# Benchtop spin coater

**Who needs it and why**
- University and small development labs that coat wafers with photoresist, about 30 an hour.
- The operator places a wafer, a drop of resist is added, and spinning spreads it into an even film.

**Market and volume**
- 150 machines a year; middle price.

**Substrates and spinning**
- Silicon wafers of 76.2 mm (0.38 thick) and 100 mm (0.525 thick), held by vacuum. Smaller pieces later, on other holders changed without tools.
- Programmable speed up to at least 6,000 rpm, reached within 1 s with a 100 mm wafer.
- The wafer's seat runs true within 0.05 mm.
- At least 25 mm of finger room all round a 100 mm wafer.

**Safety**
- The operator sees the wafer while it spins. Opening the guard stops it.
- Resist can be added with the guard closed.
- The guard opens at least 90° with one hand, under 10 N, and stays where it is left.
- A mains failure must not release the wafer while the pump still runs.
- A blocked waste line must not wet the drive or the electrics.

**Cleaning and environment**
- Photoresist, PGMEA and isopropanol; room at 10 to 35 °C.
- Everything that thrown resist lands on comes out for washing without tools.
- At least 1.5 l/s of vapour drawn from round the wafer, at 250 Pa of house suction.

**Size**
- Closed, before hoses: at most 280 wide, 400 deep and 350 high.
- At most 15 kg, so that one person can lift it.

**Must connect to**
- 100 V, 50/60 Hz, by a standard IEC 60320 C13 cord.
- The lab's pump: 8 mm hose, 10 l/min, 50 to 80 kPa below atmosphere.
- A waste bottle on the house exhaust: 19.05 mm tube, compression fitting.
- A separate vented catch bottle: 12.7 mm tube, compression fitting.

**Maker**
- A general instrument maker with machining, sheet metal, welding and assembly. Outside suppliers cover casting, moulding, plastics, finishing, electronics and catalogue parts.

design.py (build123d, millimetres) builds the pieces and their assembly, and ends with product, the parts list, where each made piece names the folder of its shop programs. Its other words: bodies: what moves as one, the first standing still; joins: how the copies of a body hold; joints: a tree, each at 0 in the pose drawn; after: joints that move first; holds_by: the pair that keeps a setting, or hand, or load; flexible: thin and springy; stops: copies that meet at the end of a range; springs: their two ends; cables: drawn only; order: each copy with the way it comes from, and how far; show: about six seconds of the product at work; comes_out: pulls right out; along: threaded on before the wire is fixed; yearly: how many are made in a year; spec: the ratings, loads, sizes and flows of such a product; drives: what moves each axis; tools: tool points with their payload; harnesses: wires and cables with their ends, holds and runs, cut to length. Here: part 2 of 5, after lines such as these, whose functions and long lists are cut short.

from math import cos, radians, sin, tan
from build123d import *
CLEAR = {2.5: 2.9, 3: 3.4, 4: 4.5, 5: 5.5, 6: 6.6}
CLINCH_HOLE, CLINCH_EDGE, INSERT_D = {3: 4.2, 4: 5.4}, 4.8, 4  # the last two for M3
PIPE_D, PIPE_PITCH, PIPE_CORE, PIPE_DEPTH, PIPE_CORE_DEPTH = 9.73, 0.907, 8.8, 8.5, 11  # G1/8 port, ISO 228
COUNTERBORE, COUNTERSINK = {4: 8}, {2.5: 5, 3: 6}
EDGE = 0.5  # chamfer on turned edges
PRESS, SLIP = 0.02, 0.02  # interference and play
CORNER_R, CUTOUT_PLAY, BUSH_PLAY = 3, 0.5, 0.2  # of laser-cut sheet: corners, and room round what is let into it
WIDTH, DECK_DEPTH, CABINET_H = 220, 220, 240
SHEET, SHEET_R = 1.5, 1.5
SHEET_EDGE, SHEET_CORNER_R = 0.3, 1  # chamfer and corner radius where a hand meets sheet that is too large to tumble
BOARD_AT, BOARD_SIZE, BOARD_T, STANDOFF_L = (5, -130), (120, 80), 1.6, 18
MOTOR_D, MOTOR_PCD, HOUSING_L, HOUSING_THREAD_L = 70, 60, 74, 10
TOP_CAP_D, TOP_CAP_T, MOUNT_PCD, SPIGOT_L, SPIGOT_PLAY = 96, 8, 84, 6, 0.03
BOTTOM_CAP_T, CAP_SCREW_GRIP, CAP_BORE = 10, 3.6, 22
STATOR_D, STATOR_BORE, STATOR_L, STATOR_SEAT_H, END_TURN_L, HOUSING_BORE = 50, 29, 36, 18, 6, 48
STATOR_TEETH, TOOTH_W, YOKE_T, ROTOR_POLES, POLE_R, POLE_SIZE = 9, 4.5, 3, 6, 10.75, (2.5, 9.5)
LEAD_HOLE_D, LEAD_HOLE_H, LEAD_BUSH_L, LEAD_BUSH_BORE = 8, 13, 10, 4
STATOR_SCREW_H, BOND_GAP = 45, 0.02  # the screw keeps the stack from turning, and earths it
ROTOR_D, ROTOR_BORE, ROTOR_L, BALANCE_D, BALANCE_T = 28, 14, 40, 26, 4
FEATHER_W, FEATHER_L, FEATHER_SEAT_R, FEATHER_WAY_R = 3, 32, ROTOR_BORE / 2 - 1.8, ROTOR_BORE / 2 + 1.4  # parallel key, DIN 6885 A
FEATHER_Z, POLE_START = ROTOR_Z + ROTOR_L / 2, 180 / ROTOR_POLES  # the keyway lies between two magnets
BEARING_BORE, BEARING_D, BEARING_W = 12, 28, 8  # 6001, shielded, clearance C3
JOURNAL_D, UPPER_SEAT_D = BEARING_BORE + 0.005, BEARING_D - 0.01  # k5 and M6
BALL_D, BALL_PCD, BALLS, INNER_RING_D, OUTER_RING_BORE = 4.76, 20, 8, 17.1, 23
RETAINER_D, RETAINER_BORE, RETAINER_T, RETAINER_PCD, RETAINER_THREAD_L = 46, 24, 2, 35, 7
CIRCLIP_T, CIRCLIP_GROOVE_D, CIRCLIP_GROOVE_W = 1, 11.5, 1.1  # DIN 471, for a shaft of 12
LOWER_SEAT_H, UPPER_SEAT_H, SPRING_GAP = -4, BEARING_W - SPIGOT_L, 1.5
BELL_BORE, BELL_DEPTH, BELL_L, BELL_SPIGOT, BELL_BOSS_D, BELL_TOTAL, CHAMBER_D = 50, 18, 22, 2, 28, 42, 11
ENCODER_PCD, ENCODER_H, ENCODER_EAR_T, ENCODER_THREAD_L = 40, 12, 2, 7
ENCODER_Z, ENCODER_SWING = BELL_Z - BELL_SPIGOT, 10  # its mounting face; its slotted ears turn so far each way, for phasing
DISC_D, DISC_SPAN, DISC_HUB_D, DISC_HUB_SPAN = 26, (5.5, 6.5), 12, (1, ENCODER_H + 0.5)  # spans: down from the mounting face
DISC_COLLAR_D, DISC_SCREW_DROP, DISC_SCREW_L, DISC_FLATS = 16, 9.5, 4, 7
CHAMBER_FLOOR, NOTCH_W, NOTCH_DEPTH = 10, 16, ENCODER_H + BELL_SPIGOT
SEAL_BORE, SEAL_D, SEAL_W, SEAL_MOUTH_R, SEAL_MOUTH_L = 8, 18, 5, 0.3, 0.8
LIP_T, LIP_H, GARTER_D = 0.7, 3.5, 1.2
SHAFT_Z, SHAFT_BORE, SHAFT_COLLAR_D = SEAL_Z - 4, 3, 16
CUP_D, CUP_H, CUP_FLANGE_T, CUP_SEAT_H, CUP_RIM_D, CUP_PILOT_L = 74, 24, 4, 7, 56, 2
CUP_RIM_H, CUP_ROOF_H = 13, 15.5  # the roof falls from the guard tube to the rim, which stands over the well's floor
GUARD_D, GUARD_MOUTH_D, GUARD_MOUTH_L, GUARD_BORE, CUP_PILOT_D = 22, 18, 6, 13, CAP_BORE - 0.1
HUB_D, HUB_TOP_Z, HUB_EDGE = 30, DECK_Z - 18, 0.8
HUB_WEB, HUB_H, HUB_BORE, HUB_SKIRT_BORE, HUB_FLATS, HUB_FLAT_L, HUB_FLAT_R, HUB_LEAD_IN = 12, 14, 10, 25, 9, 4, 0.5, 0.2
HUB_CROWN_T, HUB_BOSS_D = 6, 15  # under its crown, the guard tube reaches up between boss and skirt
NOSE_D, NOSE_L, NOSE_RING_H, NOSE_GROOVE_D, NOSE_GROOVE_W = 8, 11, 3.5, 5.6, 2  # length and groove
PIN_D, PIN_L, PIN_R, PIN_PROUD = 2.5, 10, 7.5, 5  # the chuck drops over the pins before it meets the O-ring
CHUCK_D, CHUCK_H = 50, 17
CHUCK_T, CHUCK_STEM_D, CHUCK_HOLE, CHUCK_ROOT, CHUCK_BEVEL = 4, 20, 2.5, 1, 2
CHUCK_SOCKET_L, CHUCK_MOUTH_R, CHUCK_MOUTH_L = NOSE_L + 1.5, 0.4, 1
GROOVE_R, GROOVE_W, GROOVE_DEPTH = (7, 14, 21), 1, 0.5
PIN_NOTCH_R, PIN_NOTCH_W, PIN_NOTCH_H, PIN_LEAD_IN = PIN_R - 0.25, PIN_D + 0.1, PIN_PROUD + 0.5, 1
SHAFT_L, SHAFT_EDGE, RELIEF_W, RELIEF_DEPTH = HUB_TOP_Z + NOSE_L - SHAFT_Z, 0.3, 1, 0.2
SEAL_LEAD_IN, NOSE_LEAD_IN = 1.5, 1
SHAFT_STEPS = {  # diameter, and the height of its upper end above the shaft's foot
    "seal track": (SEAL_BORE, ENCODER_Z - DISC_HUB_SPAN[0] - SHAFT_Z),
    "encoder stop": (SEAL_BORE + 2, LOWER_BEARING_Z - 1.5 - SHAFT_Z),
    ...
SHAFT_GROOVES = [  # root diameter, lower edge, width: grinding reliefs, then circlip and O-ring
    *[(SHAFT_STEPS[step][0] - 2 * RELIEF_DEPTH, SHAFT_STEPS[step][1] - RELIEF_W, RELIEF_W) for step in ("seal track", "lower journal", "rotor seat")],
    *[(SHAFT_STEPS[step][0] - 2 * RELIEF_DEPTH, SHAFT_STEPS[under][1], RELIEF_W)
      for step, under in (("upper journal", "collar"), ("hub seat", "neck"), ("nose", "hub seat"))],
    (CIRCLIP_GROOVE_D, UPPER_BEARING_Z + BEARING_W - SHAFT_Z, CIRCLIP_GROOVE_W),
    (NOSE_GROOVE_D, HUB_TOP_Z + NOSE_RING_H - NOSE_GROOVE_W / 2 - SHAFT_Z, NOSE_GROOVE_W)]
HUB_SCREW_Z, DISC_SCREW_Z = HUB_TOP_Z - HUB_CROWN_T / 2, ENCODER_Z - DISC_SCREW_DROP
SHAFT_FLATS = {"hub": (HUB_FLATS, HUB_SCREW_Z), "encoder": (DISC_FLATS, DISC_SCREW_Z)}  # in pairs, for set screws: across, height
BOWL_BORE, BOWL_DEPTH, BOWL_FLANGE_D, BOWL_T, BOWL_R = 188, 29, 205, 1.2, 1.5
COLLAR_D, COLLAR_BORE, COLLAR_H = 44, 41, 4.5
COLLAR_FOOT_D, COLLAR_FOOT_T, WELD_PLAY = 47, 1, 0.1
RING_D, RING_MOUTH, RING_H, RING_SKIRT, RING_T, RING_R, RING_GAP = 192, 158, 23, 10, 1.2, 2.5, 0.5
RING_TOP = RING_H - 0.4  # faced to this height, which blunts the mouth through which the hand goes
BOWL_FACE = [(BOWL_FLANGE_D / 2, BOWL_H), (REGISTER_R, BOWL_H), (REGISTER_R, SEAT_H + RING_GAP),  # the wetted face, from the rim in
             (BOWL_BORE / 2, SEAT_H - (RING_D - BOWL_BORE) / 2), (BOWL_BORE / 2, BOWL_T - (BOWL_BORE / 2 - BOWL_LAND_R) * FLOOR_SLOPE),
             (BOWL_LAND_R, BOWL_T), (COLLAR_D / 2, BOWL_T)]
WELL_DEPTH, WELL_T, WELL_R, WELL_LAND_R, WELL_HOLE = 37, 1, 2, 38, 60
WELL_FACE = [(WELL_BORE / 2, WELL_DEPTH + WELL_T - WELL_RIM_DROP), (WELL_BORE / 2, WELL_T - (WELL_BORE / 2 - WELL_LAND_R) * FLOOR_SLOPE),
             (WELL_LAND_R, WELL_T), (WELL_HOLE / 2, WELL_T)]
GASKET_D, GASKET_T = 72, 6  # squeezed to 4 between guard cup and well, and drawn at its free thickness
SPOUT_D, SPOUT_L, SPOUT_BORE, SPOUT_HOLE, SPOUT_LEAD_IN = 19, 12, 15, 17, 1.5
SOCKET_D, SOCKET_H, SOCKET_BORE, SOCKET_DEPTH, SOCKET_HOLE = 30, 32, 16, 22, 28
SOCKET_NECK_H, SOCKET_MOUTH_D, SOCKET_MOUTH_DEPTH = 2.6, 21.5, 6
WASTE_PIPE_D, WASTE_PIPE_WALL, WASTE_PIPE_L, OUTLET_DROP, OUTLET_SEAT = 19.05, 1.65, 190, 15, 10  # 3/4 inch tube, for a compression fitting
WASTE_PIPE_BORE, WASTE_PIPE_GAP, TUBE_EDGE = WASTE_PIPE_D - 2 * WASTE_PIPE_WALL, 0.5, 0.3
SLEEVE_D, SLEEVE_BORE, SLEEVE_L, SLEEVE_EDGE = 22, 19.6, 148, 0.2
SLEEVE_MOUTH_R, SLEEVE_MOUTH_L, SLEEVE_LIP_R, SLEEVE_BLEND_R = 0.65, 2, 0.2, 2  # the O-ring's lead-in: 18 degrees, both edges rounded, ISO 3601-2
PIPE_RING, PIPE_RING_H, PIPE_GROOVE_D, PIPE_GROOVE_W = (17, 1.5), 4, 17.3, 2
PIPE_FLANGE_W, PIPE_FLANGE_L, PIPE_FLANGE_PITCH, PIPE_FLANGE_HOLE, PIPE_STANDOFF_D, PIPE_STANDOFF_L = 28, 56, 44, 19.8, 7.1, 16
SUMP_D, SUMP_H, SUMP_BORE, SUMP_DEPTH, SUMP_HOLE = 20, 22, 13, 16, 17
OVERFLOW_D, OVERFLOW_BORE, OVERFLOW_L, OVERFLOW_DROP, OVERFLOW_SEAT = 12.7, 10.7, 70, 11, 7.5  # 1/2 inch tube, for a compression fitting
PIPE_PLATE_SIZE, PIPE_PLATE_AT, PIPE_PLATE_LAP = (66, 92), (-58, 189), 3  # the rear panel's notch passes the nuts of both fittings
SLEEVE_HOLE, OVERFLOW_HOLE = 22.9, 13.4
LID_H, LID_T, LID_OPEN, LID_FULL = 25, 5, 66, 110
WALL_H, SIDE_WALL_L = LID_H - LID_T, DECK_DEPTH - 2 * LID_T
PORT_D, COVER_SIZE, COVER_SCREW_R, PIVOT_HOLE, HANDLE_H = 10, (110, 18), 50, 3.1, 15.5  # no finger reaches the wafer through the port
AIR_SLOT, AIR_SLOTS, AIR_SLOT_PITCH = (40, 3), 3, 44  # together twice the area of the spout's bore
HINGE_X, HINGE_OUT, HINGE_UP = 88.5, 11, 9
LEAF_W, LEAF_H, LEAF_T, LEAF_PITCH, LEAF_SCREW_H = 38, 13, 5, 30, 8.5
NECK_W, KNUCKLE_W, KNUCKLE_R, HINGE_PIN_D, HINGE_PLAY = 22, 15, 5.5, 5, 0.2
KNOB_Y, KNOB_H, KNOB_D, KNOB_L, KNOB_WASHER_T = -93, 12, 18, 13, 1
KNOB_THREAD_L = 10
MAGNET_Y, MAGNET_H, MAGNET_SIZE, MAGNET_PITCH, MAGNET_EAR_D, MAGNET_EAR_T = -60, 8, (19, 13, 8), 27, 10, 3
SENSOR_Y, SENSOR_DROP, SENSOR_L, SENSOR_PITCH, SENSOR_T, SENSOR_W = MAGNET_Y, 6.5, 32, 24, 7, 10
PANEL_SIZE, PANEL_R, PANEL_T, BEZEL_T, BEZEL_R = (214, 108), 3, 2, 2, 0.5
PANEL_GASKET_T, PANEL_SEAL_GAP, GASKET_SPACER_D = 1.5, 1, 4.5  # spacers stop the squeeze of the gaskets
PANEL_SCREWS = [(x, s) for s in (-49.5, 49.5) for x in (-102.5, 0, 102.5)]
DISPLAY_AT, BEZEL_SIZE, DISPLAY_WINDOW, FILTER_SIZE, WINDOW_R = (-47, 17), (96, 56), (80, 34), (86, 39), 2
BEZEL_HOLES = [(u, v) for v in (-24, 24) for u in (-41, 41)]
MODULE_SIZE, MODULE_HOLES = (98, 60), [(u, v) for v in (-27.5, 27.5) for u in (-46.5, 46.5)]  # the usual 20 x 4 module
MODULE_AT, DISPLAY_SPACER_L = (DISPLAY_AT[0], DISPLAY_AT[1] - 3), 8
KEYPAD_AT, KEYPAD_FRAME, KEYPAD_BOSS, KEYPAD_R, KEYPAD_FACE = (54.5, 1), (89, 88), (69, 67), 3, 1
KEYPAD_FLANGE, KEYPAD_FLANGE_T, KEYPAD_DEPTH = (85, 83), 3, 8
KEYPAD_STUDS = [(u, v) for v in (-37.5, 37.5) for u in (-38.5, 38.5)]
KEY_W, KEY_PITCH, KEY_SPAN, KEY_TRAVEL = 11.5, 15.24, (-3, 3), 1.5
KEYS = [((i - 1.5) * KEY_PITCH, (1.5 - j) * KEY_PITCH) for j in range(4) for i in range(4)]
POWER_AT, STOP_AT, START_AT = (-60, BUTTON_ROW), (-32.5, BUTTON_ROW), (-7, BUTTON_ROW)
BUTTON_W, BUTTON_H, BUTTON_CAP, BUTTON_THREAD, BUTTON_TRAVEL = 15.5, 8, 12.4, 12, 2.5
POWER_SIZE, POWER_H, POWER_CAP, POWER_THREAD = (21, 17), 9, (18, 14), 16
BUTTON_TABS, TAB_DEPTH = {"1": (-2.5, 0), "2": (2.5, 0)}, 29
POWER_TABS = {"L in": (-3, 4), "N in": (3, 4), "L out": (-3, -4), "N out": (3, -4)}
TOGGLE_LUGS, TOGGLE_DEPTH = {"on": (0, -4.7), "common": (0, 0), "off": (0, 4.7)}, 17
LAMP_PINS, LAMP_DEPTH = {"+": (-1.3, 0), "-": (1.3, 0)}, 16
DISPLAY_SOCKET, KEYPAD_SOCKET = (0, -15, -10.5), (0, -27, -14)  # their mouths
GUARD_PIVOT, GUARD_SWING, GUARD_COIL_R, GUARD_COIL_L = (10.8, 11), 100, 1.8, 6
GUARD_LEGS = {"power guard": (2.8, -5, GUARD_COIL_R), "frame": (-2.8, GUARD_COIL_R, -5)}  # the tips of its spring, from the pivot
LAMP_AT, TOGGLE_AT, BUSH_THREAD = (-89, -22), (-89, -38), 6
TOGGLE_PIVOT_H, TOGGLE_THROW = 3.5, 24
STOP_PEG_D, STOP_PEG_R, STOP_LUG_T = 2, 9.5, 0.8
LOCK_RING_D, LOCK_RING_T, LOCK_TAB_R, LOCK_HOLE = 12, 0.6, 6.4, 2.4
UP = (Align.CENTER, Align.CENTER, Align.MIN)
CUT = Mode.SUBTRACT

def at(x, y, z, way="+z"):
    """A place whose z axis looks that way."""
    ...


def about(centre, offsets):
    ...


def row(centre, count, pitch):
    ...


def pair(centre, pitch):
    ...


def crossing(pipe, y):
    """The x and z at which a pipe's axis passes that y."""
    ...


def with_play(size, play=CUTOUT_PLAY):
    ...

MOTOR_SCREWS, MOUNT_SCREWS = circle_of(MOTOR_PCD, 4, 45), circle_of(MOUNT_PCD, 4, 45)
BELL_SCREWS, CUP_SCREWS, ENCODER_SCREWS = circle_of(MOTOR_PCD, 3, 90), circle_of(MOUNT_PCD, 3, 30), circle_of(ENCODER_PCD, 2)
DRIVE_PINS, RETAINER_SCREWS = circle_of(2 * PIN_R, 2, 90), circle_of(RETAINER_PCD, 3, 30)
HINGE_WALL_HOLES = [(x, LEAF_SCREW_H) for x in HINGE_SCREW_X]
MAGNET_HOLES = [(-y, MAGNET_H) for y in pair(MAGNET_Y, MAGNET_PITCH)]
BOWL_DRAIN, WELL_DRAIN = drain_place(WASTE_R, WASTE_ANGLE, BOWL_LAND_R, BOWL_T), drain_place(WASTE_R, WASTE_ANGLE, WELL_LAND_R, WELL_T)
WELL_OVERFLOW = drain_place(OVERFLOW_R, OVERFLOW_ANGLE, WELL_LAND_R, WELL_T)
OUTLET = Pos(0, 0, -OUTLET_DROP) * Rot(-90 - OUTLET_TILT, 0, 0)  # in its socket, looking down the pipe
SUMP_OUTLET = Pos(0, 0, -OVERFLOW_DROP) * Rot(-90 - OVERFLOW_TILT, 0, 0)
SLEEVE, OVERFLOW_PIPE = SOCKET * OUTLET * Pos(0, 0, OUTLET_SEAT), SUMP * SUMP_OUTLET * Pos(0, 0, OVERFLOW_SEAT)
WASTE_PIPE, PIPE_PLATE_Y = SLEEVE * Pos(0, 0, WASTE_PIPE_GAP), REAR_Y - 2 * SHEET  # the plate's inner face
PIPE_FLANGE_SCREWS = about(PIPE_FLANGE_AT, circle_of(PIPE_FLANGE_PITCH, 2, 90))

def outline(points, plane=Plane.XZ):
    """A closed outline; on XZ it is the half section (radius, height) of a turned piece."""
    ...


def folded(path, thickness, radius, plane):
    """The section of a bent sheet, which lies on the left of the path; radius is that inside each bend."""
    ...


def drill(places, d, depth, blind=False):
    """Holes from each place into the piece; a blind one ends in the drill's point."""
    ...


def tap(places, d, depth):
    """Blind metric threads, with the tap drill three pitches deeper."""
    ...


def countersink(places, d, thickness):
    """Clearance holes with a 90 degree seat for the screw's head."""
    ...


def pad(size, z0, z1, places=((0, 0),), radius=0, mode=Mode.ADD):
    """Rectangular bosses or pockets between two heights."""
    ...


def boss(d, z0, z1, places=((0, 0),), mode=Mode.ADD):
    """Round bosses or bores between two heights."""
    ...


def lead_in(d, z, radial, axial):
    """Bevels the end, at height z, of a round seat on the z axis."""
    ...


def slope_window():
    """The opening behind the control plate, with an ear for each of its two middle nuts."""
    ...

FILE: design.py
def make_top_cap():
    """Mounting flange with the upper bearing's seat. Origin: the flange's underside."""
    r, spigot, seat, bore = TOP_CAP_D / 2, (STATOR_D - SPIGOT_PLAY) / 2, UPPER_SEAT_D / 2, CAP_BORE / 2
    with BuildPart() as cap:
        revolve(outline([(seat + EDGE, -SPIGOT_L), (spigot - EDGE, -SPIGOT_L), (spigot, EDGE - SPIGOT_L), (spigot, 0), (r - EDGE, 0), (r, EDGE),
                         (r, TOP_CAP_T - EDGE), (r - EDGE, TOP_CAP_T), (bore + EDGE, TOP_CAP_T), (bore, TOP_CAP_T - EDGE), (bore, UPPER_SEAT_H),
                         (seat, UPPER_SEAT_H), (seat, EDGE - SPIGOT_L)]), Axis.Z)
        drill([at(x, y, TOP_CAP_T) for x, y in MOTOR_SCREWS + MOUNT_SCREWS], CLEAR[4], TOP_CAP_T)
        drill([at(x, y, TOP_CAP_T) for x, y in MOTOR_SCREWS], COUNTERBORE[4], TOP_CAP_T - CAP_SCREW_GRIP)
        drill([at(x, y, TOP_CAP_T) for x, y in CUP_SCREWS], 3, TOP_CAP_T)  # M3
        tap([at(x, y, -SPIGOT_L, "-z") for x, y in RETAINER_SCREWS], 3, RETAINER_THREAD_L)
    return cap.part


def make_bearing_retainer():
    """Shuts the upper bearing's outer ring into the top cap."""
    with BuildPart() as retainer:
        with BuildSketch():
            Circle(RETAINER_D / 2)
            Circle(RETAINER_BORE / 2, mode=CUT)
            with Locations(*RETAINER_SCREWS):
                Circle(CLEAR[3] / 2, mode=CUT)
        extrude(amount=RETAINER_T)
    return retainer.part


def make_bottom_cap():
    """Carries the lower bearing above and the encoder below. Origin: the face that meets the housing."""
    r, spigot, seat, bore = MOTOR_D / 2, (HOUSING_BORE - SPIGOT_PLAY) / 2, (BEARING_D + SLIP) / 2, CAP_BORE / 2
    pilot, under, nose = (BELL_BORE - SPIGOT_PLAY) / 2, -BOTTOM_CAP_T, -BOTTOM_CAP_T - BELL_SPIGOT
    with BuildPart() as cap:
        revolve(outline([(bore, nose), (pilot - EDGE, nose), (pilot, nose + EDGE), (pilot, under), (r, under), (r, 0), (spigot, 0),
                         (spigot, SPIGOT_L - EDGE), (spigot - EDGE, SPIGOT_L), (seat + EDGE, SPIGOT_L), (seat, SPIGOT_L - EDGE),
                         (seat, LOWER_SEAT_H), (bore, LOWER_SEAT_H)]), Axis.Z)
        drill([at(x, y, under, "-z") for x, y in MOTOR_SCREWS], CLEAR[4], BOTTOM_CAP_T)
        drill([at(x, y, under, "-z") for x, y in MOTOR_SCREWS], COUNTERBORE[4], BOTTOM_CAP_T - CAP_SCREW_GRIP)
        drill([at(x, y, under, "-z") for x, y in BELL_SCREWS], 3, BOTTOM_CAP_T)  # M3
        tap([at(x, y, nose, "-z") for x, y in ENCODER_SCREWS], 2.5, ENCODER_THREAD_L)
    return cap.part


def make_vacuum_cap():
    """Bell over the encoder, with the rotary seal's seat, the vacuum chamber and its port. Origin: its top face."""
    r, bore, seat, neck, seal_floor = MOTOR_D / 2, BELL_BORE / 2, SEAL_D / 2, BELL_BOSS_D / 2, -BELL_DEPTH - SEAL_W
    chamber_floor = CHAMBER_FLOOR - BELL_TOTAL
    with BuildPart() as cap:
        revolve(outline([(bore + EDGE, 0), (r, 0), (r, EDGE - BELL_L), (r - EDGE, -BELL_L), (neck, -BELL_L), (neck, EDGE - BELL_TOTAL),
                         (neck - EDGE, -BELL_TOTAL), (PIPE_D / 2, -BELL_TOTAL), (PIPE_D / 2, chamber_floor),  # G1/8
                         (CHAMBER_D / 2, chamber_floor), (CHAMBER_D / 2, seal_floor), (seat, seal_floor), (seat, -BELL_DEPTH - SEAL_MOUTH_L),
                         (seat + SEAL_MOUTH_R, -BELL_DEPTH), (bore, -BELL_DEPTH), (bore, -EDGE)]), Axis.Z)
        drill([at(x, y, 0) for x, y in BELL_SCREWS], CLEAR[3], BELL_L)
        pad((NOTCH_W, r), -NOTCH_DEPTH, 0, [(0, -r)], mode=CUT)  # way out for the encoder's cable
    return cap.part


def make_shaft():
    """Hollow shaft, stepped down both ways from its collar, with a lead-in on each seat. Origin: its lower end."""
    with BuildPart() as shaft:
        start = 0
        for d, end in SHAFT_STEPS.values():
            boss(d, start, end)
            start = end
        for step, below in (("lower journal", "encoder stop"), ("rotor seat", "lower journal")):
            lead_in(SHAFT_STEPS[step][0], SHAFT_STEPS[below][1], SHAFT_EDGE, SHAFT_EDGE)
        for step in ("upper journal", "hub seat"):
            lead_in(*SHAFT_STEPS[step], SHAFT_EDGE, -SHAFT_EDGE)
        lead_in(SEAL_BORE, 0, EDGE, SEAL_LEAD_IN)
        lead_in(*SHAFT_STEPS["nose"], EDGE, -NOSE_LEAD_IN)
        with BuildSketch(Plane.XZ):
            for root, low, width in SHAFT_GROOVES:
                with Locations((root / 2, low)):
                    Rectangle(SHAFT_COLLAR_D, width, align=(Align.MIN, Align.MIN))
        revolve(axis=Axis.Z, mode=CUT)
        boss(SHAFT_BORE, 0, SHAFT_L, mode=CUT)
        with BuildSketch(Plane.XZ):
            for across, z in SHAFT_FLATS.values():
                with Locations((0, z - SHAFT_Z)), GridLocations(across + HUB_BORE, 0, 2, 1):
                    RectangleRounded(HUB_BORE, HUB_FLAT_L, HUB_FLAT_R)
        extrude(amount=HUB_BORE, both=True, mode=CUT)
        with BuildSketch(Plane.YZ.offset(FEATHER_SEAT_R)), Locations((0, FEATHER_Z - SHAFT_Z)):
            SlotOverall(FEATHER_L, FEATHER_W, rotation=90)
        extrude(amount=FEATHER_W, mode=CUT)
    return shaft.part


def make_balance_ring():
    """One at each end of the rotor; the holes that are drilled into its rim as the finished rotor is balanced are left out"""
    with BuildPart() as ring:
        boss(BALANCE_D, 0, BALANCE_T)
        boss(ROTOR_BORE, 0, BALANCE_T, mode=CUT)
    return ring.part


def make_guard_cup():
    """Guard tube that reaches up into the hub, higher than the bowl's collar, and a roof that sheds spills into the well.
    Its screws stand in the flange, on the dry side of the well's gasket. Origin: its underside."""
    flange, r, rim, pilot, tube, mouth, bore = (d / 2 for d in (TOP_CAP_D, CUP_D, CUP_RIM_D, CUP_PILOT_D, GUARD_D, GUARD_MOUTH_D, GUARD_BORE))
    with BuildPart() as cup:
        revolve(outline([(bore, -CUP_PILOT_L), (pilot - EDGE, -CUP_PILOT_L), (pilot, EDGE - CUP_PILOT_L), (pilot, 0), (flange, 0),
                         (flange, CUP_FLANGE_T), (r, CUP_FLANGE_T), (r, CUP_SEAT_H), (rim, CUP_SEAT_H), (rim, CUP_RIM_H), (tube, CUP_ROOF_H),
                         (tube, CUP_H), (mouth, CUP_H), (mouth, CUP_H - GUARD_MOUTH_L), (bore, CUP_H - GUARD_MOUTH_L)]), Axis.Z)
        drill([at(x, y, CUP_FLANGE_T) for x, y in CUP_SCREWS], CLEAR[3], CUP_FLANGE_T)
        drill([at(x, y, CUP_FLANGE_T) for x, y in MOUNT_SCREWS], COUNTERBORE[4], CUP_FLANGE_T)  # round the heads of the spindle's screws
    return cup.part


def make_hub():
    """Seat and driver of the chuck, pressed on the shaft; its skirt hangs over the guard tube, and is the slinger. Origin: its top face."""
    r, bore, neck, skirt = HUB_D / 2, HUB_BORE / 2, HUB_BOSS_D / 2, HUB_SKIRT_BORE / 2
    with BuildPart() as hub:
        revolve(outline([(bore, 0), (bore, HUB_LEAD_IN - HUB_WEB), (bore + HUB_LEAD_IN, -HUB_WEB), (neck, -HUB_WEB), (neck, -HUB_CROWN_T),
                         (skirt, -HUB_CROWN_T), (skirt, -HUB_H), (r, -HUB_H), (r, -HUB_EDGE), (r - HUB_EDGE, 0)]), Axis.Z)
        drill([at(x, y, 0) for x, y in DRIVE_PINS], PIN_D, PIN_L - PIN_PROUD)
        drill([at(r, 0, HUB_SCREW_Z - HUB_TOP_Z, "+x")], 3, HUB_D)  # M3, from both sides
    return hub.part


def make_chuck():
    """Vacuum chuck for wafers of 76.2 and 100 (SEMI M1); smaller ones take a smaller chuck on the same nose. Origin: the foot of its stem."""
    r, stem, bore, under = CHUCK_D / 2, CHUCK_STEM_D / 2, NOSE_D / 2, CHUCK_H - CHUCK_T
    with BuildPart() as chuck:
        revolve(outline([(bore + CHUCK_MOUTH_R, 0), (stem - EDGE, 0), (stem, EDGE), (stem, under - CHUCK_ROOT), (stem + CHUCK_ROOT, under),
                         (r - CHUCK_BEVEL, under), (r, under + CHUCK_BEVEL), (r, CHUCK_H), (CHUCK_HOLE / 2, CHUCK_H),
                         (CHUCK_HOLE / 2, CHUCK_SOCKET_L), (bore, CHUCK_SOCKET_L), (bore, CHUCK_MOUTH_L)]), Axis.Z)
        with BuildSketch(Plane.XY.offset(CHUCK_H)):
            for radius in reversed(GROOVE_R):
                Circle(radius + GROOVE_W / 2)
                Circle(radius - GROOVE_W / 2, mode=CUT)
            for angle in (0, 90):
                Rectangle(2 * GROOVE_R[-1], GROOVE_W, rotation=angle)
        extrude(amount=-GROOVE_DEPTH, mode=CUT)
        with BuildSketch(), PolarLocations(stem, 2, start_angle=90):
            SlotCenterToCenter(2 * (stem - PIN_NOTCH_R), PIN_NOTCH_W)  # notches for the drive pins
        extrude(amount=PIN_NOTCH_H, mode=CUT)
        with BuildSketch(), PolarLocations(stem, 2, start_angle=90):
            SlotCenterToCenter(2 * (stem - PIN_NOTCH_R), PIN_NOTCH_W + 2 * PIN_LEAD_IN)  # their flared mouths
        extrude(amount=PIN_LEAD_IN + EDGE, taper=45, mode=CUT)
    return chuck.part


# ================================================================ bowl
def make_bowl():
    """Spun in one piece with its flange, the splash ring's step and a coned floor. Origin: the middle of its underside."""
    with BuildPart() as bowl:
        revolve(folded(BOWL_FACE, BOWL_T, BOWL_R, Plane.XZ), Axis.Z)
        chamfer(bowl.edges().filter_by(GeomType.CIRCLE).group_by(SortBy.RADIUS)[-1], SHEET_EDGE)
        drill([BOWL_DRAIN * Pos(0, 0, BOWL_T)], SPOUT_HOLE, 3 * BOWL_T)
    return bowl.part


def make_bowl_collar():
    """Raised centre that keeps the liquid from the shaft. Origin: its shoulder, under the bowl."""
    with BuildPart() as collar:
        boss(COLLAR_D - WELD_PLAY, 0, COLLAR_H)
        chamfer(collar.edges().group_by(Axis.Z)[-1], EDGE)
        boss(COLLAR_FOOT_D, -COLLAR_FOOT_T, 0)
        boss(COLLAR_BORE, -COLLAR_FOOT_T, COLLAR_H, mode=CUT)
    return collar.part


def make_splash_ring():
    """Spun cone whose skirt drips inside the bowl; its mouth is bored out, and both ends are faced and chamfered. Origin: the middle of its lower edge."""
    shoulder, mouth = Vector(RING_D / 2, RING_SKIRT), Vector(RING_MOUTH / 2, RING_H)
    with BuildPart() as ring:
        revolve(folded([(RING_D / 2, 0), shoulder, 2 * mouth - shoulder], RING_T, RING_R, Plane.XZ), Axis.Z)
        boss(RING_MOUTH, 0, 2 * RING_H, mode=CUT)
        boss(RING_D, RING_TOP, 2 * RING_H, mode=CUT)
        rims = ring.edges().filter_by(GeomType.CIRCLE).group_by(Axis.Z)
        chamfer([*rims[0], rims[-1].sort_by(SortBy.RADIUS)[0]], SHEET_EDGE)
    return ring.part


def make_bowl_spout():
    """Hangs in the waste socket, to which its V-ring seals it; anywhere else it stands on the well's floor, and keeps the bowl 6 off its seat.
    Origin: its shoulder, under the bowl."""
    with BuildPart() as spout:
        boss(SPOUT_D, -SPOUT_L, 0)
        lead_in(SPOUT_D, -SPOUT_L, SPOUT_LEAD_IN, SPOUT_LEAD_IN)
        boss(SPOUT_HOLE - WELD_PLAY, 0, BOWL_T)
        boss(SPOUT_BORE, -SPOUT_L, BOWL_T, mode=CUT)
    return spout.part


def make_well():
    """Welded into the deck, it shuts hands, spills and vapour out of the cabinet, with or without the bowl. Origin: the middle of its underside."""
    with BuildPart() as well:
        revolve(folded(WELL_FACE, WELL_T, WELL_R, Plane.XZ), Axis.Z)
        drill([WELL_DRAIN * Pos(0, 0, WELL_T)], SOCKET_HOLE, 3 * WELL_T)
        drill([WELL_OVERFLOW * Pos(0, 0, WELL_T)], SUMP_HOLE, 3 * WELL_T)
    return well.part


def make_well_gasket():
    """Closed-cell EPDM: it seals the well to the guard cup, and takes up the play between cabinet and spindle."""
    with BuildPart() as gasket:
        boss(GASKET_D, 0, GASKET_T)
        boss(CUP_RIM_D, 0, GASKET_T, mode=CUT)
    return gasket.part


def make_waste_socket():
    """Takes the bowl's spout. Its neck stands over the well's floor, and is the V-ring's seat. Origin: its shoulder, under the well."""
    r, neck, mouth, bore = (d / 2 for d in (SOCKET_D, SOCKET_HOLE - WELD_PLAY, SOCKET_MOUTH_D, SOCKET_BORE))
    with BuildPart() as socket:
        revolve(outline([(0, -SOCKET_H), (r - EDGE, -SOCKET_H), (r, EDGE - SOCKET_H), (r, 0), (neck, 0), (neck, SOCKET_NECK_H),
                         (mouth, SOCKET_NECK_H), (mouth, -SOCKET_MOUTH_DEPTH), (bore, bore - mouth - SOCKET_MOUTH_DEPTH),
                         (bore, -SOCKET_DEPTH), (0, -SOCKET_DEPTH)]), Axis.Z)
        drill([OUTLET * Pos(0, 0, SOCKET_D)], SLEEVE_D + WELD_PLAY, SOCKET_D - OUTLET_SEAT)
        drill([OUTLET * Pos(0, 0, SOCKET_D)], SPOUT_BORE, SOCKET_D)
    return socket.part


def make_overflow_socket():
    """Sump in the well's gutter. Origin: its shoulder, under the well."""
    with BuildPart() as socket:
        boss(SUMP_D, -SUMP_H, 0)
        chamfer(socket.edges().group_by(Axis.Z)[0], EDGE)
        boss(SUMP_HOLE - WELD_PLAY, 0, WELL_T)
        boss(SUMP_BORE, -SUMP_DEPTH, WELL_T, mode=CUT)
        drill([SUMP_OUTLET * Pos(0, 0, SUMP_D)], OVERFLOW_D + WELD_PLAY, SUMP_D - OVERFLOW_SEAT)
        drill([SUMP_OUTLET * Pos(0, 0, SUMP_D)], OVERFLOW_BORE, SUMP_D)
    return socket.part


def make_waste_sleeve():
    """Welded through from the socket to the outside: it guides the waste pipe, and leads out whatever passes its O-ring.
    Its mouth takes the ring even with the pipe off centre; both ends are alike, so it can't be welded in the wrong way round."""
    r, bore, mouth = SLEEVE_D / 2, SLEEVE_BORE / 2, SLEEVE_BORE / 2 + SLEEVE_MOUTH_R
    with BuildPart() as sleeve:
        with BuildSketch(Plane.XZ) as wall:
            Polygon((mouth, 0), (r, 0), (r, SLEEVE_L), (mouth, SLEEVE_L), (bore, SLEEVE_L - SLEEVE_MOUTH_L), (bore, SLEEVE_MOUTH_L), align=None)
            fillet(wall.vertices().group_by(Axis.X)[1], SLEEVE_LIP_R)
            fillet(wall.vertices().group_by(Axis.X)[0], SLEEVE_BLEND_R)
            chamfer(wall.vertices().group_by(Axis.X)[-1], SLEEVE_EDGE)
        revolve(axis=Axis.Z)
    return sleeve.part


def make_tube(d, bore, length):
    with BuildPart() as tube:
        boss(d, 0, length)
        boss(bore, 0, length, mode=CUT)
        chamfer(tube.edges().filter_by(GeomType.CIRCLE), TUBE_EDGE)
    return tube.part


def make_waste_pipe():
    """Falls to the rear, where a hose leads liquid and vapour to a waste bottle on the house exhaust. It draws out of its sleeve to be soaked."""
    with BuildPart() as pipe:
        add(make_tube(WASTE_PIPE_D, WASTE_PIPE_BORE, WASTE_PIPE_L))
        with BuildSketch(Plane.XZ), Locations((PIPE_GROOVE_D / 2, PIPE_RING_H)):
            Rectangle(WASTE_PIPE_WALL, PIPE_GROOVE_W, align=(Align.MIN, Align.CENTER))
        revolve(axis=Axis.Z, mode=CUT)
    return pipe.part


def make_overflow_pipe():
    """Drains the well to a vented bottle of its own, so that a blocked waste line can't flood the spindle."""
    return make_tube(OVERFLOW_D, OVERFLOW_BORE, OVERFLOW_L)


def make_pipe_flange():
    """Welded on the waste pipe; its two screws hold the pipe in its sleeve, and earth it."""
    with BuildPart() as flange:
        with BuildSketch():
            SlotOverall(PIPE_FLANGE_L, PIPE_FLANGE_W, rotation=90)
            Circle(PIPE_FLANGE_HOLE / 2, mode=CUT)
            with GridLocations(0, PIPE_FLANGE_PITCH, 1, 2):
                Circle(CLEAR[4] / 2, mode=CUT)
        extrude(amount=SHEET)
    return flange.part


def make_pipe_plate():
    """Holds waste sleeve and overflow pipe to the hinge strip, and closes the rear panel's notch from within. Origin: the middle of its outer face."""
    middle_y = PIPE_PLATE_Y + SHEET / 2
    holes = {SLEEVE_HOLE: [crossing(SLEEVE, middle_y)], OVERFLOW_HOLE: [crossing(OVERFLOW_PIPE, middle_y)], PIPE_STANDOFF_D: PIPE_FLANGE_SCREWS}
    with BuildPart() as plate:
        with BuildSketch():
            RectangleRounded(*PIPE_PLATE_SIZE, CORNER_R)
            for d, places in holes.items():
                with Locations(*[Vector(place) - Vector(PIPE_PLATE_AT) for place in places]):
                    Circle(d / 2, mode=CUT)
        extrude(amount=SHEET)
    return plate.part


# ================================================================ lid
def make_lid_top():
    with BuildPart() as top:
        with BuildSketch():
            Rectangle(WIDTH, DECK_DEPTH)
            Circle(PORT_D / 2, mode=CUT)
        extrude(amount=LID_T)
        drill([at(0, -COVER_SCREW_R, LID_T)], PIVOT_HOLE, LID_T)
    return top.part

def make_lid_wall(length, holes=(), d=0):
    """A wall lying on its inner face. Origin: the middle of the edge that meets the deck."""
    with BuildPart() as wall:
        with BuildSketch():
            Rectangle(length, WALL_H, align=(Align.CENTER, Align.MIN))
        extrude(amount=LID_T)
        if holes:
            drill([at(u, h, LID_T) for u, h in holes], d, LID_T)
    return wall.part


def make_lid_front():
    return make_lid_wall(WIDTH)


def make_lid_rear():
    """Air comes in by its slots, between the hinges."""
    with BuildPart() as wall:
        add(make_lid_wall(WIDTH, HINGE_WALL_HOLES, INSERT_D))
        with BuildSketch():
            with Locations(*row((0, WALL_H / 2), AIR_SLOTS, AIR_SLOT_PITCH)):
                SlotOverall(*AIR_SLOT)
        extrude(amount=LID_T, mode=CUT)
    return wall.part


def make_lid_left():
    return make_lid_wall(SIDE_WALL_L, MAGNET_HOLES, INSERT_D)


def make_lid_right():
    return make_lid_wall(SIDE_WALL_L, [(KNOB_Y, KNOB_H)], CLEAR[5])


def make_port_cover():
    with BuildPart() as cover:
        with BuildSketch():
            SlotOverall(*COVER_SIZE, rotation=90)
        extrude(amount=LID_T)
        drill([at(0, -COVER_SCREW_R, LID_T)], PIVOT_HOLE, LID_T)
        drill([at(0, COVER_SCREW_R, LID_T)], INSERT_D, LID_T)
    return cover.part


# ================================================================ control panel
def make_control_plate():
    """Origin: the middle of its face."""
    with BuildPart() as plate:
        with BuildSketch():
            RectangleRounded(*PANEL_SIZE, PANEL_R)
            with Locations(DISPLAY_AT):
                RectangleRounded(*with_play(FILTER_SIZE), WINDOW_R, mode=CUT)
            with Locations(KEYPAD_AT):
                RectangleRounded(*with_play(KEYPAD_BOSS, 2 * CUTOUT_PLAY), KEYPAD_R + CUTOUT_PLAY, mode=CUT)
            for places, d in ((about(KEYPAD_AT, KEYPAD_STUDS), 3), (about(DISPLAY_AT, BEZEL_HOLES), CLEAR[2.5]),
                              ([POWER_AT], POWER_THREAD + BUSH_PLAY), ([STOP_AT, START_AT], BUTTON_THREAD + BUSH_PLAY),
                              ([LAMP_AT, TOGGLE_AT], BUSH_THREAD + BUSH_PLAY),
                              (about(TOGGLE_AT, [(0, LOCK_TAB_R)]) + about(STOP_AT, [(0, STOP_PEG_R)]), LOCK_HOLE)):
                with Locations(*places):
                    Circle(d / 2, mode=CUT)
        extrude(amount=-PANEL_T)
        countersink([at(x, s, 0) for x, s in PANEL_SCREWS], 3, PANEL_T)
    return plate.part


def make_panel_gasket():
    """Closed-cell EPDM under the control plate's rim, drawn at its free thickness: a spill on the deck runs off over the plate."""
    with BuildPart() as gasket:
        with BuildSketch():
            RectangleRounded(*PANEL_SIZE, PANEL_R)
            add(slope_window(), mode=CUT)
            with Locations(*PANEL_SCREWS):
                Circle(GASKET_SPACER_D / 2, mode=CUT)
        extrude(amount=PANEL_GASKET_T)
    return gasket.part


def make_keypad_gasket():
    """Closed-cell EPDM between the keypad's flange and the back of the control plate, drawn at its free thickness."""
    with BuildPart() as gasket:
        with BuildSketch():
            RectangleRounded(*KEYPAD_FLANGE, KEYPAD_R)
            RectangleRounded(*with_play(KEYPAD_BOSS, 2 * CUTOUT_PLAY), KEYPAD_R + CUTOUT_PLAY, mode=CUT)
            with Locations(*KEYPAD_STUDS):
                Circle(GASKET_SPACER_D / 2, mode=CUT)
        extrude(amount=PANEL_GASKET_T)
    return gasket.part


def make_display_bezel():
    with BuildPart() as bezel:
        with BuildSketch():
            RectangleRounded(*BEZEL_SIZE, BEZEL_R)
            RectangleRounded(*DISPLAY_WINDOW, WINDOW_R, mode=CUT)
        extrude(amount=BEZEL_T)
        countersink([at(u, v, BEZEL_T) for u, v in BEZEL_HOLES], 2.5, BEZEL_T)
    return bezel.part


def make_display_filter():
    with BuildPart() as pane:
        with BuildSketch():
            RectangleRounded(*FILTER_SIZE, WINDOW_R)
        extrude(amount=-PANEL_T)
    return pane.part


def make_keypad_frame():
    with BuildPart() as frame:
        with BuildSketch():
            RectangleRounded(*KEYPAD_FRAME, BEZEL_R)
            RectangleRounded(*with_play(KEYPAD_BOSS), KEYPAD_R + CUTOUT_PLAY / 2, mode=CUT)
        extrude(amount=BEZEL_T)
    return frame.part


# ================================================================ bought: controls (z = 0 is the control plate's face)
def make_display():
    """Origin: the front of its board."""
    with BuildPart() as display:
        pad(MODULE_SIZE, -BOARD_T, 0, radius=1)
        boss(CLEAR[3], -BOARD_T, 0, MODULE_HOLES, CUT)
        pad((90, 34), 0, DISPLAY_SPACER_L - 1)
        pad((14, 14), -3, -BOARD_T, [(-20, 0), (20, 0)])
        pad((28, 9), DISPLAY_SOCKET[2], -BOARD_T, [DISPLAY_SOCKET[:2]])
        pad((25.4, 6.4), DISPLAY_SOCKET[2], -4, [DISPLAY_SOCKET[:2]], mode=CUT)  # IDC 2x8 socket
        for v in pair(DISPLAY_SOCKET[1], 2.54):
            pad((0.64, 0.64), DISPLAY_SOCKET[2] + 1, -4, row((DISPLAY_SOCKET[0], v), 8, 2.54))
    return display.part


def make_keypad():
    front = -PANEL_T - PANEL_SEAL_GAP
    back = front - KEYPAD_FLANGE_T
    with BuildPart() as keypad:
        pad(KEYPAD_BOSS, -KEYPAD_DEPTH, KEYPAD_FACE, radius=KEYPAD_R)
        fillet(keypad.edges().group_by(Axis.Z)[-1], 0.8)
        pad(KEYPAD_FLANGE, back, front, radius=KEYPAD_R)
        boss(CLEAR[3], back, front, KEYPAD_STUDS, CUT)
        pad((KEY_W + 0.3, KEY_W + 0.3), KEY_SPAN[0] - KEY_TRAVEL, KEYPAD_FACE, KEYS, radius=1.3, mode=CUT)
        pad((20, 6), KEYPAD_SOCKET[2], -KEYPAD_DEPTH, [KEYPAD_SOCKET[:2]])
        pad((18.2, 4.8), KEYPAD_SOCKET[2], -9.5, [KEYPAD_SOCKET[:2]], mode=CUT)  # JST PH 8 socket
        pad((0.5, 0.5), KEYPAD_SOCKET[2] + 1, -9.5, row(KEYPAD_SOCKET[:2], 8, 2))
    return keypad.part


def make_key():
    with BuildPart() as key:
        pad((KEY_W, KEY_W), *KEY_SPAN, radius=1.2)
        fillet(key.edges().group_by(Axis.Z)[-1], 0.6)
    return key.part


def make_push_switch(size, height, cap, thread, tabs):
    with BuildPart() as switch:
        pad(size, 0, height, radius=0.6)
        pad((cap[0] + 0.3, cap[1] + 0.3), height - 3.5 - BUTTON_TRAVEL, height, radius=0.6, mode=CUT)
        boss(thread, -12, 0)
        boss(thread - 1.2, -22, -12)
        pad((0.5, 2.8), -TAB_DEPTH, -22, tabs.values())
    return switch.part


def make_square_switch():
    return make_push_switch((BUTTON_W, BUTTON_W), BUTTON_H, (BUTTON_CAP, BUTTON_CAP), BUTTON_THREAD, BUTTON_TABS)


def make_stop_switch():
    """The peg above its bezel drops into the control plate, and keeps it from turning."""
    with BuildPart() as switch:
        add(make_square_switch())
        pad((STOP_PEG_D, STOP_PEG_R), 0, STOP_LUG_T, [(0, STOP_PEG_R / 2)])
        boss(STOP_PEG_D, -PANEL_T, STOP_LUG_T, [(0, STOP_PEG_R)])
    return switch.part


def make_button_cap(cap, height):
    with BuildPart() as button:
        pad(cap, height - 3.5, height + 1.5, radius=0.6)
        fillet(button.edges().group_by(Axis.Z)[-1], 0.4)
    return button.part


def make_power_switch():
    with BuildPart() as switch:
        add(make_push_switch(POWER_SIZE, POWER_H, POWER_CAP, POWER_THREAD, POWER_TABS))
        pad((POWER_SIZE[0], 5), 0, POWER_H - 0.5, [(0, 10)])
        pad((2, 4), 0, 13, [(x, GUARD_PIVOT[0]) for x in pair(0, POWER_SIZE[0] - 2)])
        drill([at(POWER_SIZE[0] / 2, *GUARD_PIVOT, "+x")], 1.6, POWER_SIZE[0])
    return switch.part


def make_power_guard():
    with BuildPart() as guard:
        pad((POWER_SIZE[0] - 0.5, POWER_SIZE[1]), 11.5, 12.7)
        pad((POWER_SIZE[0] - 0.5, 1), POWER_H, 11.5, [(0, 0.5 - POWER_SIZE[1] / 2)])
        pad((16.6, 3), 11.5, 12.7, [(0, 9.3)])
        with Locations(at(0, *GUARD_PIVOT, "+x")):
            Cylinder(1.9, 16.6)
            Cylinder(GUARD_COIL_R + 0.5, GUARD_COIL_L + 1, mode=CUT)
            Cylinder(GUARD_COIL_R - 0.25, GUARD_COIL_L + 1)
            Cylinder(0.75, POWER_SIZE[0])
    return guard.part


def make_guard_spring():
    """Torsion spring that shuts the guard; each leg is drawn into what it presses. Origin: on the guard's pivot."""
    with BuildPart() as spring:
        with Locations(at(0, 0, 0, "+x")):
            Cylinder(GUARD_COIL_R + 0.2, GUARD_COIL_L)
            Cylinder(GUARD_COIL_R - 0.2, GUARD_COIL_L, mode=CUT)
        with Locations(at(*GUARD_LEGS["power guard"], "+y"), at(*GUARD_LEGS["frame"])):
            Cylinder(0.15, 5, align=UP)
    return spring.part


def make_toggle_switch():
    with BuildPart() as switch:
        pad((8, 13), -12, -PANEL_T, radius=0.5)
        boss(BUSH_THREAD, -PANEL_T, 5.5)
        pad((2, 0.8), -TOGGLE_DEPTH, -12, TOGGLE_LUGS.values())
        with Locations((0, 0, TOGGLE_PIVOT_H)):
            Sphere(2.05, mode=CUT)
            Cone(1.3, 1.9, 2, align=UP, mode=CUT)
    return switch.part


def make_toggle_lever():
    """Origin: its pivot."""
    with BuildPart() as lever:
        Sphere(2)
        Cone(1.1, 1.5, 11.5, align=UP)
        fillet(lever.edges().group_by(Axis.Z)[-1], 1.2)
    return lever.part


def make_lock_ring():
    """Its tab drops into the control plate and keeps the toggle from turning."""
    with BuildPart() as ring:
        boss(LOCK_RING_D, 0, LOCK_RING_T)
        pad((2, 1), -PANEL_T, LOCK_RING_T, [(0, LOCK_TAB_R - 0.1)])
        boss(BUSH_THREAD + BUSH_PLAY, 0, LOCK_RING_T, mode=CUT)
    return ring.part


def make_lamp_holder():
    with BuildPart() as holder:
        revolve(outline([(0, -10), (BUSH_THREAD / 2, -10), (BUSH_THREAD / 2, 0), (4.2, 0), (4.2, 1.2), (3.2, 2.8), (2.5, 2.8), (2.5, 0), (0, 0)]), Axis.Z)
        pad((0.6, 0.6), -LAMP_DEPTH, -10, LAMP_PINS.values())
    return holder.part


def make_lamp_lens():
    with BuildPart() as lens:
        boss(5, 0, 4.5)
        fillet(lens.edges().group_by(Axis.Z)[-1], 2)
    return lens.part


# ================================================================ bought: lid fittings
def make_hinge_plate(height):
    """The screw plate of a leaf. Origin of both leaves: on the hinge's axis."""
    with BuildPart() as plate:
        with BuildSketch(Plane.XZ.offset(HINGE_OUT)):
            with Locations((0, height)):
                RectangleRounded(LEAF_W, LEAF_H, 2)
                with GridLocations(LEAF_PITCH, 0, 2, 1):
                    Circle(CLEAR[3] / 2, mode=CUT)
        extrude(amount=-LEAF_T)
    return plate.part


def make_hinge_fork():
    face, low, high = LEAF_T - HINGE_OUT, *pair(-HINGE_UP - LEAF_SCREW_H, LEAF_H)
    with BuildPart() as fork:
        add(make_hinge_plate(-HINGE_UP - LEAF_SCREW_H))
        with BuildSketch(Plane.YZ):
            Polygon((face, low), (face + 3, low), (KNUCKLE_R, high - 2), (KNUCKLE_R, 0), (-KNUCKLE_R, 0), (-KNUCKLE_R, high), (face, high), align=None)
            Circle(KNUCKLE_R)
        extrude(amount=NECK_W / 2, both=True)
        pad((KNUCKLE_W + HINGE_PLAY, 3 * KNUCKLE_R), -KNUCKLE_R - HINGE_PLAY, KNUCKLE_R + 1, mode=CUT)
        with Locations(at(0, 0, 0, "+x")):
            Cylinder(HINGE_PIN_D / 2, NECK_W)
    return fork.part


def make_hinge_knuckle():
    with BuildPart() as knuckle:
        add(make_hinge_plate(LEAF_SCREW_H - HINGE_UP))
        with BuildSketch(Plane.YZ):
            Circle(KNUCKLE_R)
            Rectangle(HINGE_OUT - LEAF_T, 2 * KNUCKLE_R, align=(Align.MAX, Align.CENTER))
            with Locations(Rot(0, 0, LID_FULL)):
                Rectangle(KNUCKLE_R - 1, KNUCKLE_R + HINGE_PLAY, align=(Align.MIN, Align.MAX))  # heel that stops on the fork's floor
            Circle(HINGE_PIN_D / 2, mode=CUT)
        extrude(amount=KNUCKLE_W / 2, both=True)
    return knuckle.part


def make_knob():
    with BuildPart() as knob:
        revolve(outline([(0, 0), (5.5, 0), (4.5, 4), (5, 6), (KNOB_D / 2, 7.5), (KNOB_D / 2, KNOB_L - 0.5), (0, KNOB_L)]), Axis.Z)
        fillet(knob.edges().filter_by(GeomType.CIRCLE).group_by(SortBy.RADIUS)[-1], 2.2)
        boss(5, -KNOB_THREAD_L, 0)
        chamfer(knob.edges().group_by(Axis.Z)[0], EDGE)
    return knob.part


def make_lid_magnet():
    with BuildPart() as magnet:
        with BuildSketch():
            SlotCenterToCenter(MAGNET_PITCH, MAGNET_EAR_D)
        extrude(amount=MAGNET_EAR_T)
        pad(MAGNET_SIZE[:2], 0, MAGNET_SIZE[2], radius=0.8)
        drill([at(0, 0, MAGNET_SIZE[2])], 2.5, EDGE)
        boss(CLEAR[3], 0, MAGNET_EAR_T, [(u, 0) for u in pair(0, MAGNET_PITCH)], CUT)
    return magnet.part


def make_lid_switch():
    with BuildPart() as switch:
        pad((SENSOR_L, SENSOR_W), 0, SENSOR_T, radius=0.8)
        boss(CLEAR[3], 0, SENSOR_T, [(u, 0) for u in pair(0, SENSOR_PITCH)], CUT)
    return switch.part


def make_grommet(hole, bore, wall):
    r, eye = hole / 2, bore / 2
    with BuildPart() as grommet:
        revolve(outline([(eye, -wall - 2), (r + 1, -wall - 2), (r + 2, -wall), (r, -wall), (r, 0), (r + 2.5, 0), (r + 2.5, 2), (r, 4), (eye, 4)]), Axis.Z)
    return grommet.part


# ================================================================ bought: spindle parts
def make_ring(d, bore, height):
    """Washers, spacers and standoffs."""
    with BuildPart() as ring:
        Cylinder(d / 2, height, align=UP)
        Cylinder(bore / 2, height, align=UP, mode=CUT)
    return ring.part


def make_stator():
    """Slotted stack of laminations. Origin: its lower face."""
    r, bore, yoke = STATOR_D / 2 - BOND_GAP, STATOR_BORE / 2, STATOR_D / 2 - YOKE_T
    with BuildPart() as stator:
        with BuildSketch():
            Circle(r)
            Circle(yoke, mode=CUT)
            Circle(bore + 1.2)
            with PolarLocations((bore + yoke) / 2, STATOR_TEETH, -90):
                Rectangle(yoke - bore + 1, TOOTH_W)
            with PolarLocations(bore, STATOR_TEETH, 90):
                Rectangle(4, 1.6, mode=CUT)
            Circle(bore, mode=CUT)
        extrude(amount=STATOR_L)
    return stator.part


def make_winding():
    """A coil round each tooth, and the ring that joins their ends in three phases. Origin: that of the stator."""
    with BuildPart() as winding:
        with BuildSketch(*[Plane.XZ.rotated((0, 0, 360 * k / STATOR_TEETH)).offset(STATOR_BORE / 2 + 1.5) for k in range(STATOR_TEETH)]):
            with Locations((0, STATOR_L / 2)):
                RectangleRounded(TOOTH_W + END_TURN_L, STATOR_L + 2 * END_TURN_L, 4)
                Rectangle(TOOTH_W, STATOR_L, mode=CUT)
        extrude(amount=5)
        with BuildSketch(Plane.XY.offset(-END_TURN_L - 2)):
            Circle(HOUSING_BORE / 2 - 1)
            Circle(STATOR_D / 2 - YOKE_T - 1.5, mode=CUT)
        extrude(amount=END_TURN_L)
    return winding.part


def make_rotor():
    """Laminated core with a keyway, and a pocket for each magnet."""
    with BuildPart() as rotor:
        with BuildSketch():
            Circle(ROTOR_D / 2)
            Circle(ROTOR_BORE / 2, mode=CUT)
            Rectangle(FEATHER_WAY_R, FEATHER_W, align=(Align.MIN, Align.CENTER), mode=CUT)
            with PolarLocations(POLE_R, ROTOR_POLES, POLE_START):
                Rectangle(*POLE_SIZE, mode=CUT)
        extrude(amount=ROTOR_L)
    return rotor.part


def make_rotor_magnet():
    with BuildPart() as magnet:
        pad(POLE_SIZE, 0, ROTOR_L, radius=0.3)
    return magnet.part


def make_feather_key():
    with BuildPart() as feather:
        with BuildSketch():
            SlotOverall(FEATHER_L, FEATHER_W, rotation=90)
        extrude(amount=FEATHER_W)
    return feather.part


def make_lead_bush():
    with BuildPart() as bush:
        boss(LEAD_HOLE_D + 3, 0, 2)
        fillet(bush.edges().group_by(Axis.Z)[-1], 1)
        boss(LEAD_HOLE_D + 0.08, -LEAD_BUSH_L, 0)
        with Locations(*[(0, 0, 3 * k - LEAD_BUSH_L) for k in range(3)]):
            Cone(LEAD_HOLE_D / 2 - 0.2, LEAD_HOLE_D / 2 + 0.35, 2, align=UP)  # barbs
        boss(LEAD_BUSH_BORE, -LEAD_BUSH_L, 2, mode=CUT)
    return bush.part


def make_inner_ring():
    with BuildPart() as ring:
        add(make_ring(INNER_RING_D, BEARING_BORE, BEARING_W))
        with Locations((0, 0, BEARING_W / 2)):
            Torus(BALL_PCD / 2, BALL_D / 2 + 0.02, mode=CUT)
    return ring.part


def make_outer_ring():
    """Outer ring with its two shields, and the balls in their cage."""
    with BuildPart() as ring:
        add(make_ring(BEARING_D, INNER_RING_D + 0.6, BEARING_W))
        chamfer(ring.edges().filter_by(GeomType.CIRCLE).group_by(SortBy.RADIUS)[-1], 0.3)
        boss(OUTER_RING_BORE, 0.5, BEARING_W - 0.5, mode=CUT)
        with Locations((0, 0, BEARING_W / 2)):
            Torus(BALL_PCD / 2, 0.7)
            with PolarLocations(BALL_PCD / 2, BALLS):
                Sphere(BALL_D / 2)
    return ring.part


def make_circlip():
    bore = CIRCLIP_GROOVE_D / 2
    with BuildPart() as clip:
        with BuildSketch():
            with Locations((-0.4, 0)):
                Circle(bore + 1.4)
            with Locations((bore + 1.3, -2), (bore + 1.3, 2)):
                Circle(1.6)
                Circle(0.85, mode=CUT)
            Circle(bore, mode=CUT)
            Rectangle(2 * bore, 1, align=(Align.MIN, Align.CENTER), mode=CUT)
        extrude(amount=CIRCLIP_T)
    return clip.part


def make_wave_spring(bore, d, strip, gap):
    """Three waves, drawn 0.1 into the faces that they press apart."""
    rise = gap - strip + 0.2
    rims = [Edge.make_spline([Vector(r * cos(radians(a)), r * sin(radians(a)), rise / 2 * (1 + cos(radians(3 * a))) - 0.1)
                              for a in range(0, 360, 15)], periodic=True) for r in (bore / 2, d / 2)]
    with BuildPart() as spring:
        extrude(Face.make_surface_from_curves(*rims), strip, dir=(0, 0, 1))
    return spring.part


def make_encoder_case():
    """Origin, as of its hub and disc: its mounting face."""
    with BuildPart() as case:
        with BuildSketch():
            for middle in (0, 180):
                ear = Edge.make_circle(ENCODER_PCD / 2, start_angle=middle - ENCODER_SWING, end_angle=middle + ENCODER_SWING)
                SlotArc(ear, 9)
                SlotArc(ear, CLEAR[2.5], mode=CUT)
        extrude(amount=ENCODER_EAR_T)
        boss(32, 0, ENCODER_H)
        pad((12, 8), 3, ENCODER_H - 1, [(0, -17)])
        boss(DISC_D + 1, 4, 8, mode=CUT)
        boss(DISC_HUB_D + 1, 0, ENCODER_H, mode=CUT)
        boss(DISC_COLLAR_D + 1, DISC_SPAN[1], ENCODER_H, mode=CUT)
        drill([at(16, 0, DISC_SCREW_DROP, "+x")], CLEAR[3], 32)  # way in for the set screws and their key
    return case.part


def make_encoder_hub():
    """Slides up to the shaft's shoulder; two set screws hold it on the shaft's flats."""
    with BuildPart() as hub:
        boss(DISC_HUB_D, *DISC_HUB_SPAN)
        boss(DISC_COLLAR_D, DISC_SPAN[1], DISC_HUB_SPAN[1])
        boss(SEAL_BORE + SLIP / 2, *DISC_HUB_SPAN, mode=CUT)
        drill([at(DISC_COLLAR_D / 2, 0, DISC_SCREW_DROP, "+x")], 3, DISC_COLLAR_D)  # M3, from both sides
    return hub.part


def make_encoder_disc():
    with BuildPart() as disc:
        boss(DISC_D, *DISC_SPAN)
        boss(DISC_HUB_D, *DISC_SPAN, mode=CUT)
    return disc.part


def make_rotary_seal():
    """Its open side faces the air, which presses the lip on with the garter spring."""
    r, bore = SEAL_D / 2 + 0.04, SEAL_BORE / 2 - 0.04  # the case grips its seat, the lip the shaft
    with BuildPart() as seal:
        revolve(outline([(bore + 1, 0), (r, 0), (r, SEAL_W), (r - 1.2, SEAL_W), (r - 1.2, 1.2), (bore + 1.6, 1.2),
                         (bore + LIP_T, LIP_H - 0.8), (bore + LIP_T, LIP_H + 0.6), (bore + LIP_T + 0.4, LIP_H + 0.6),
                         (bore + LIP_T + 0.4, LIP_H + 1), (bore + 0.3, LIP_H + 1), (bore, LIP_H + 0.5), (bore, LIP_H - 0.8)]), Axis.Z)
    return seal.part
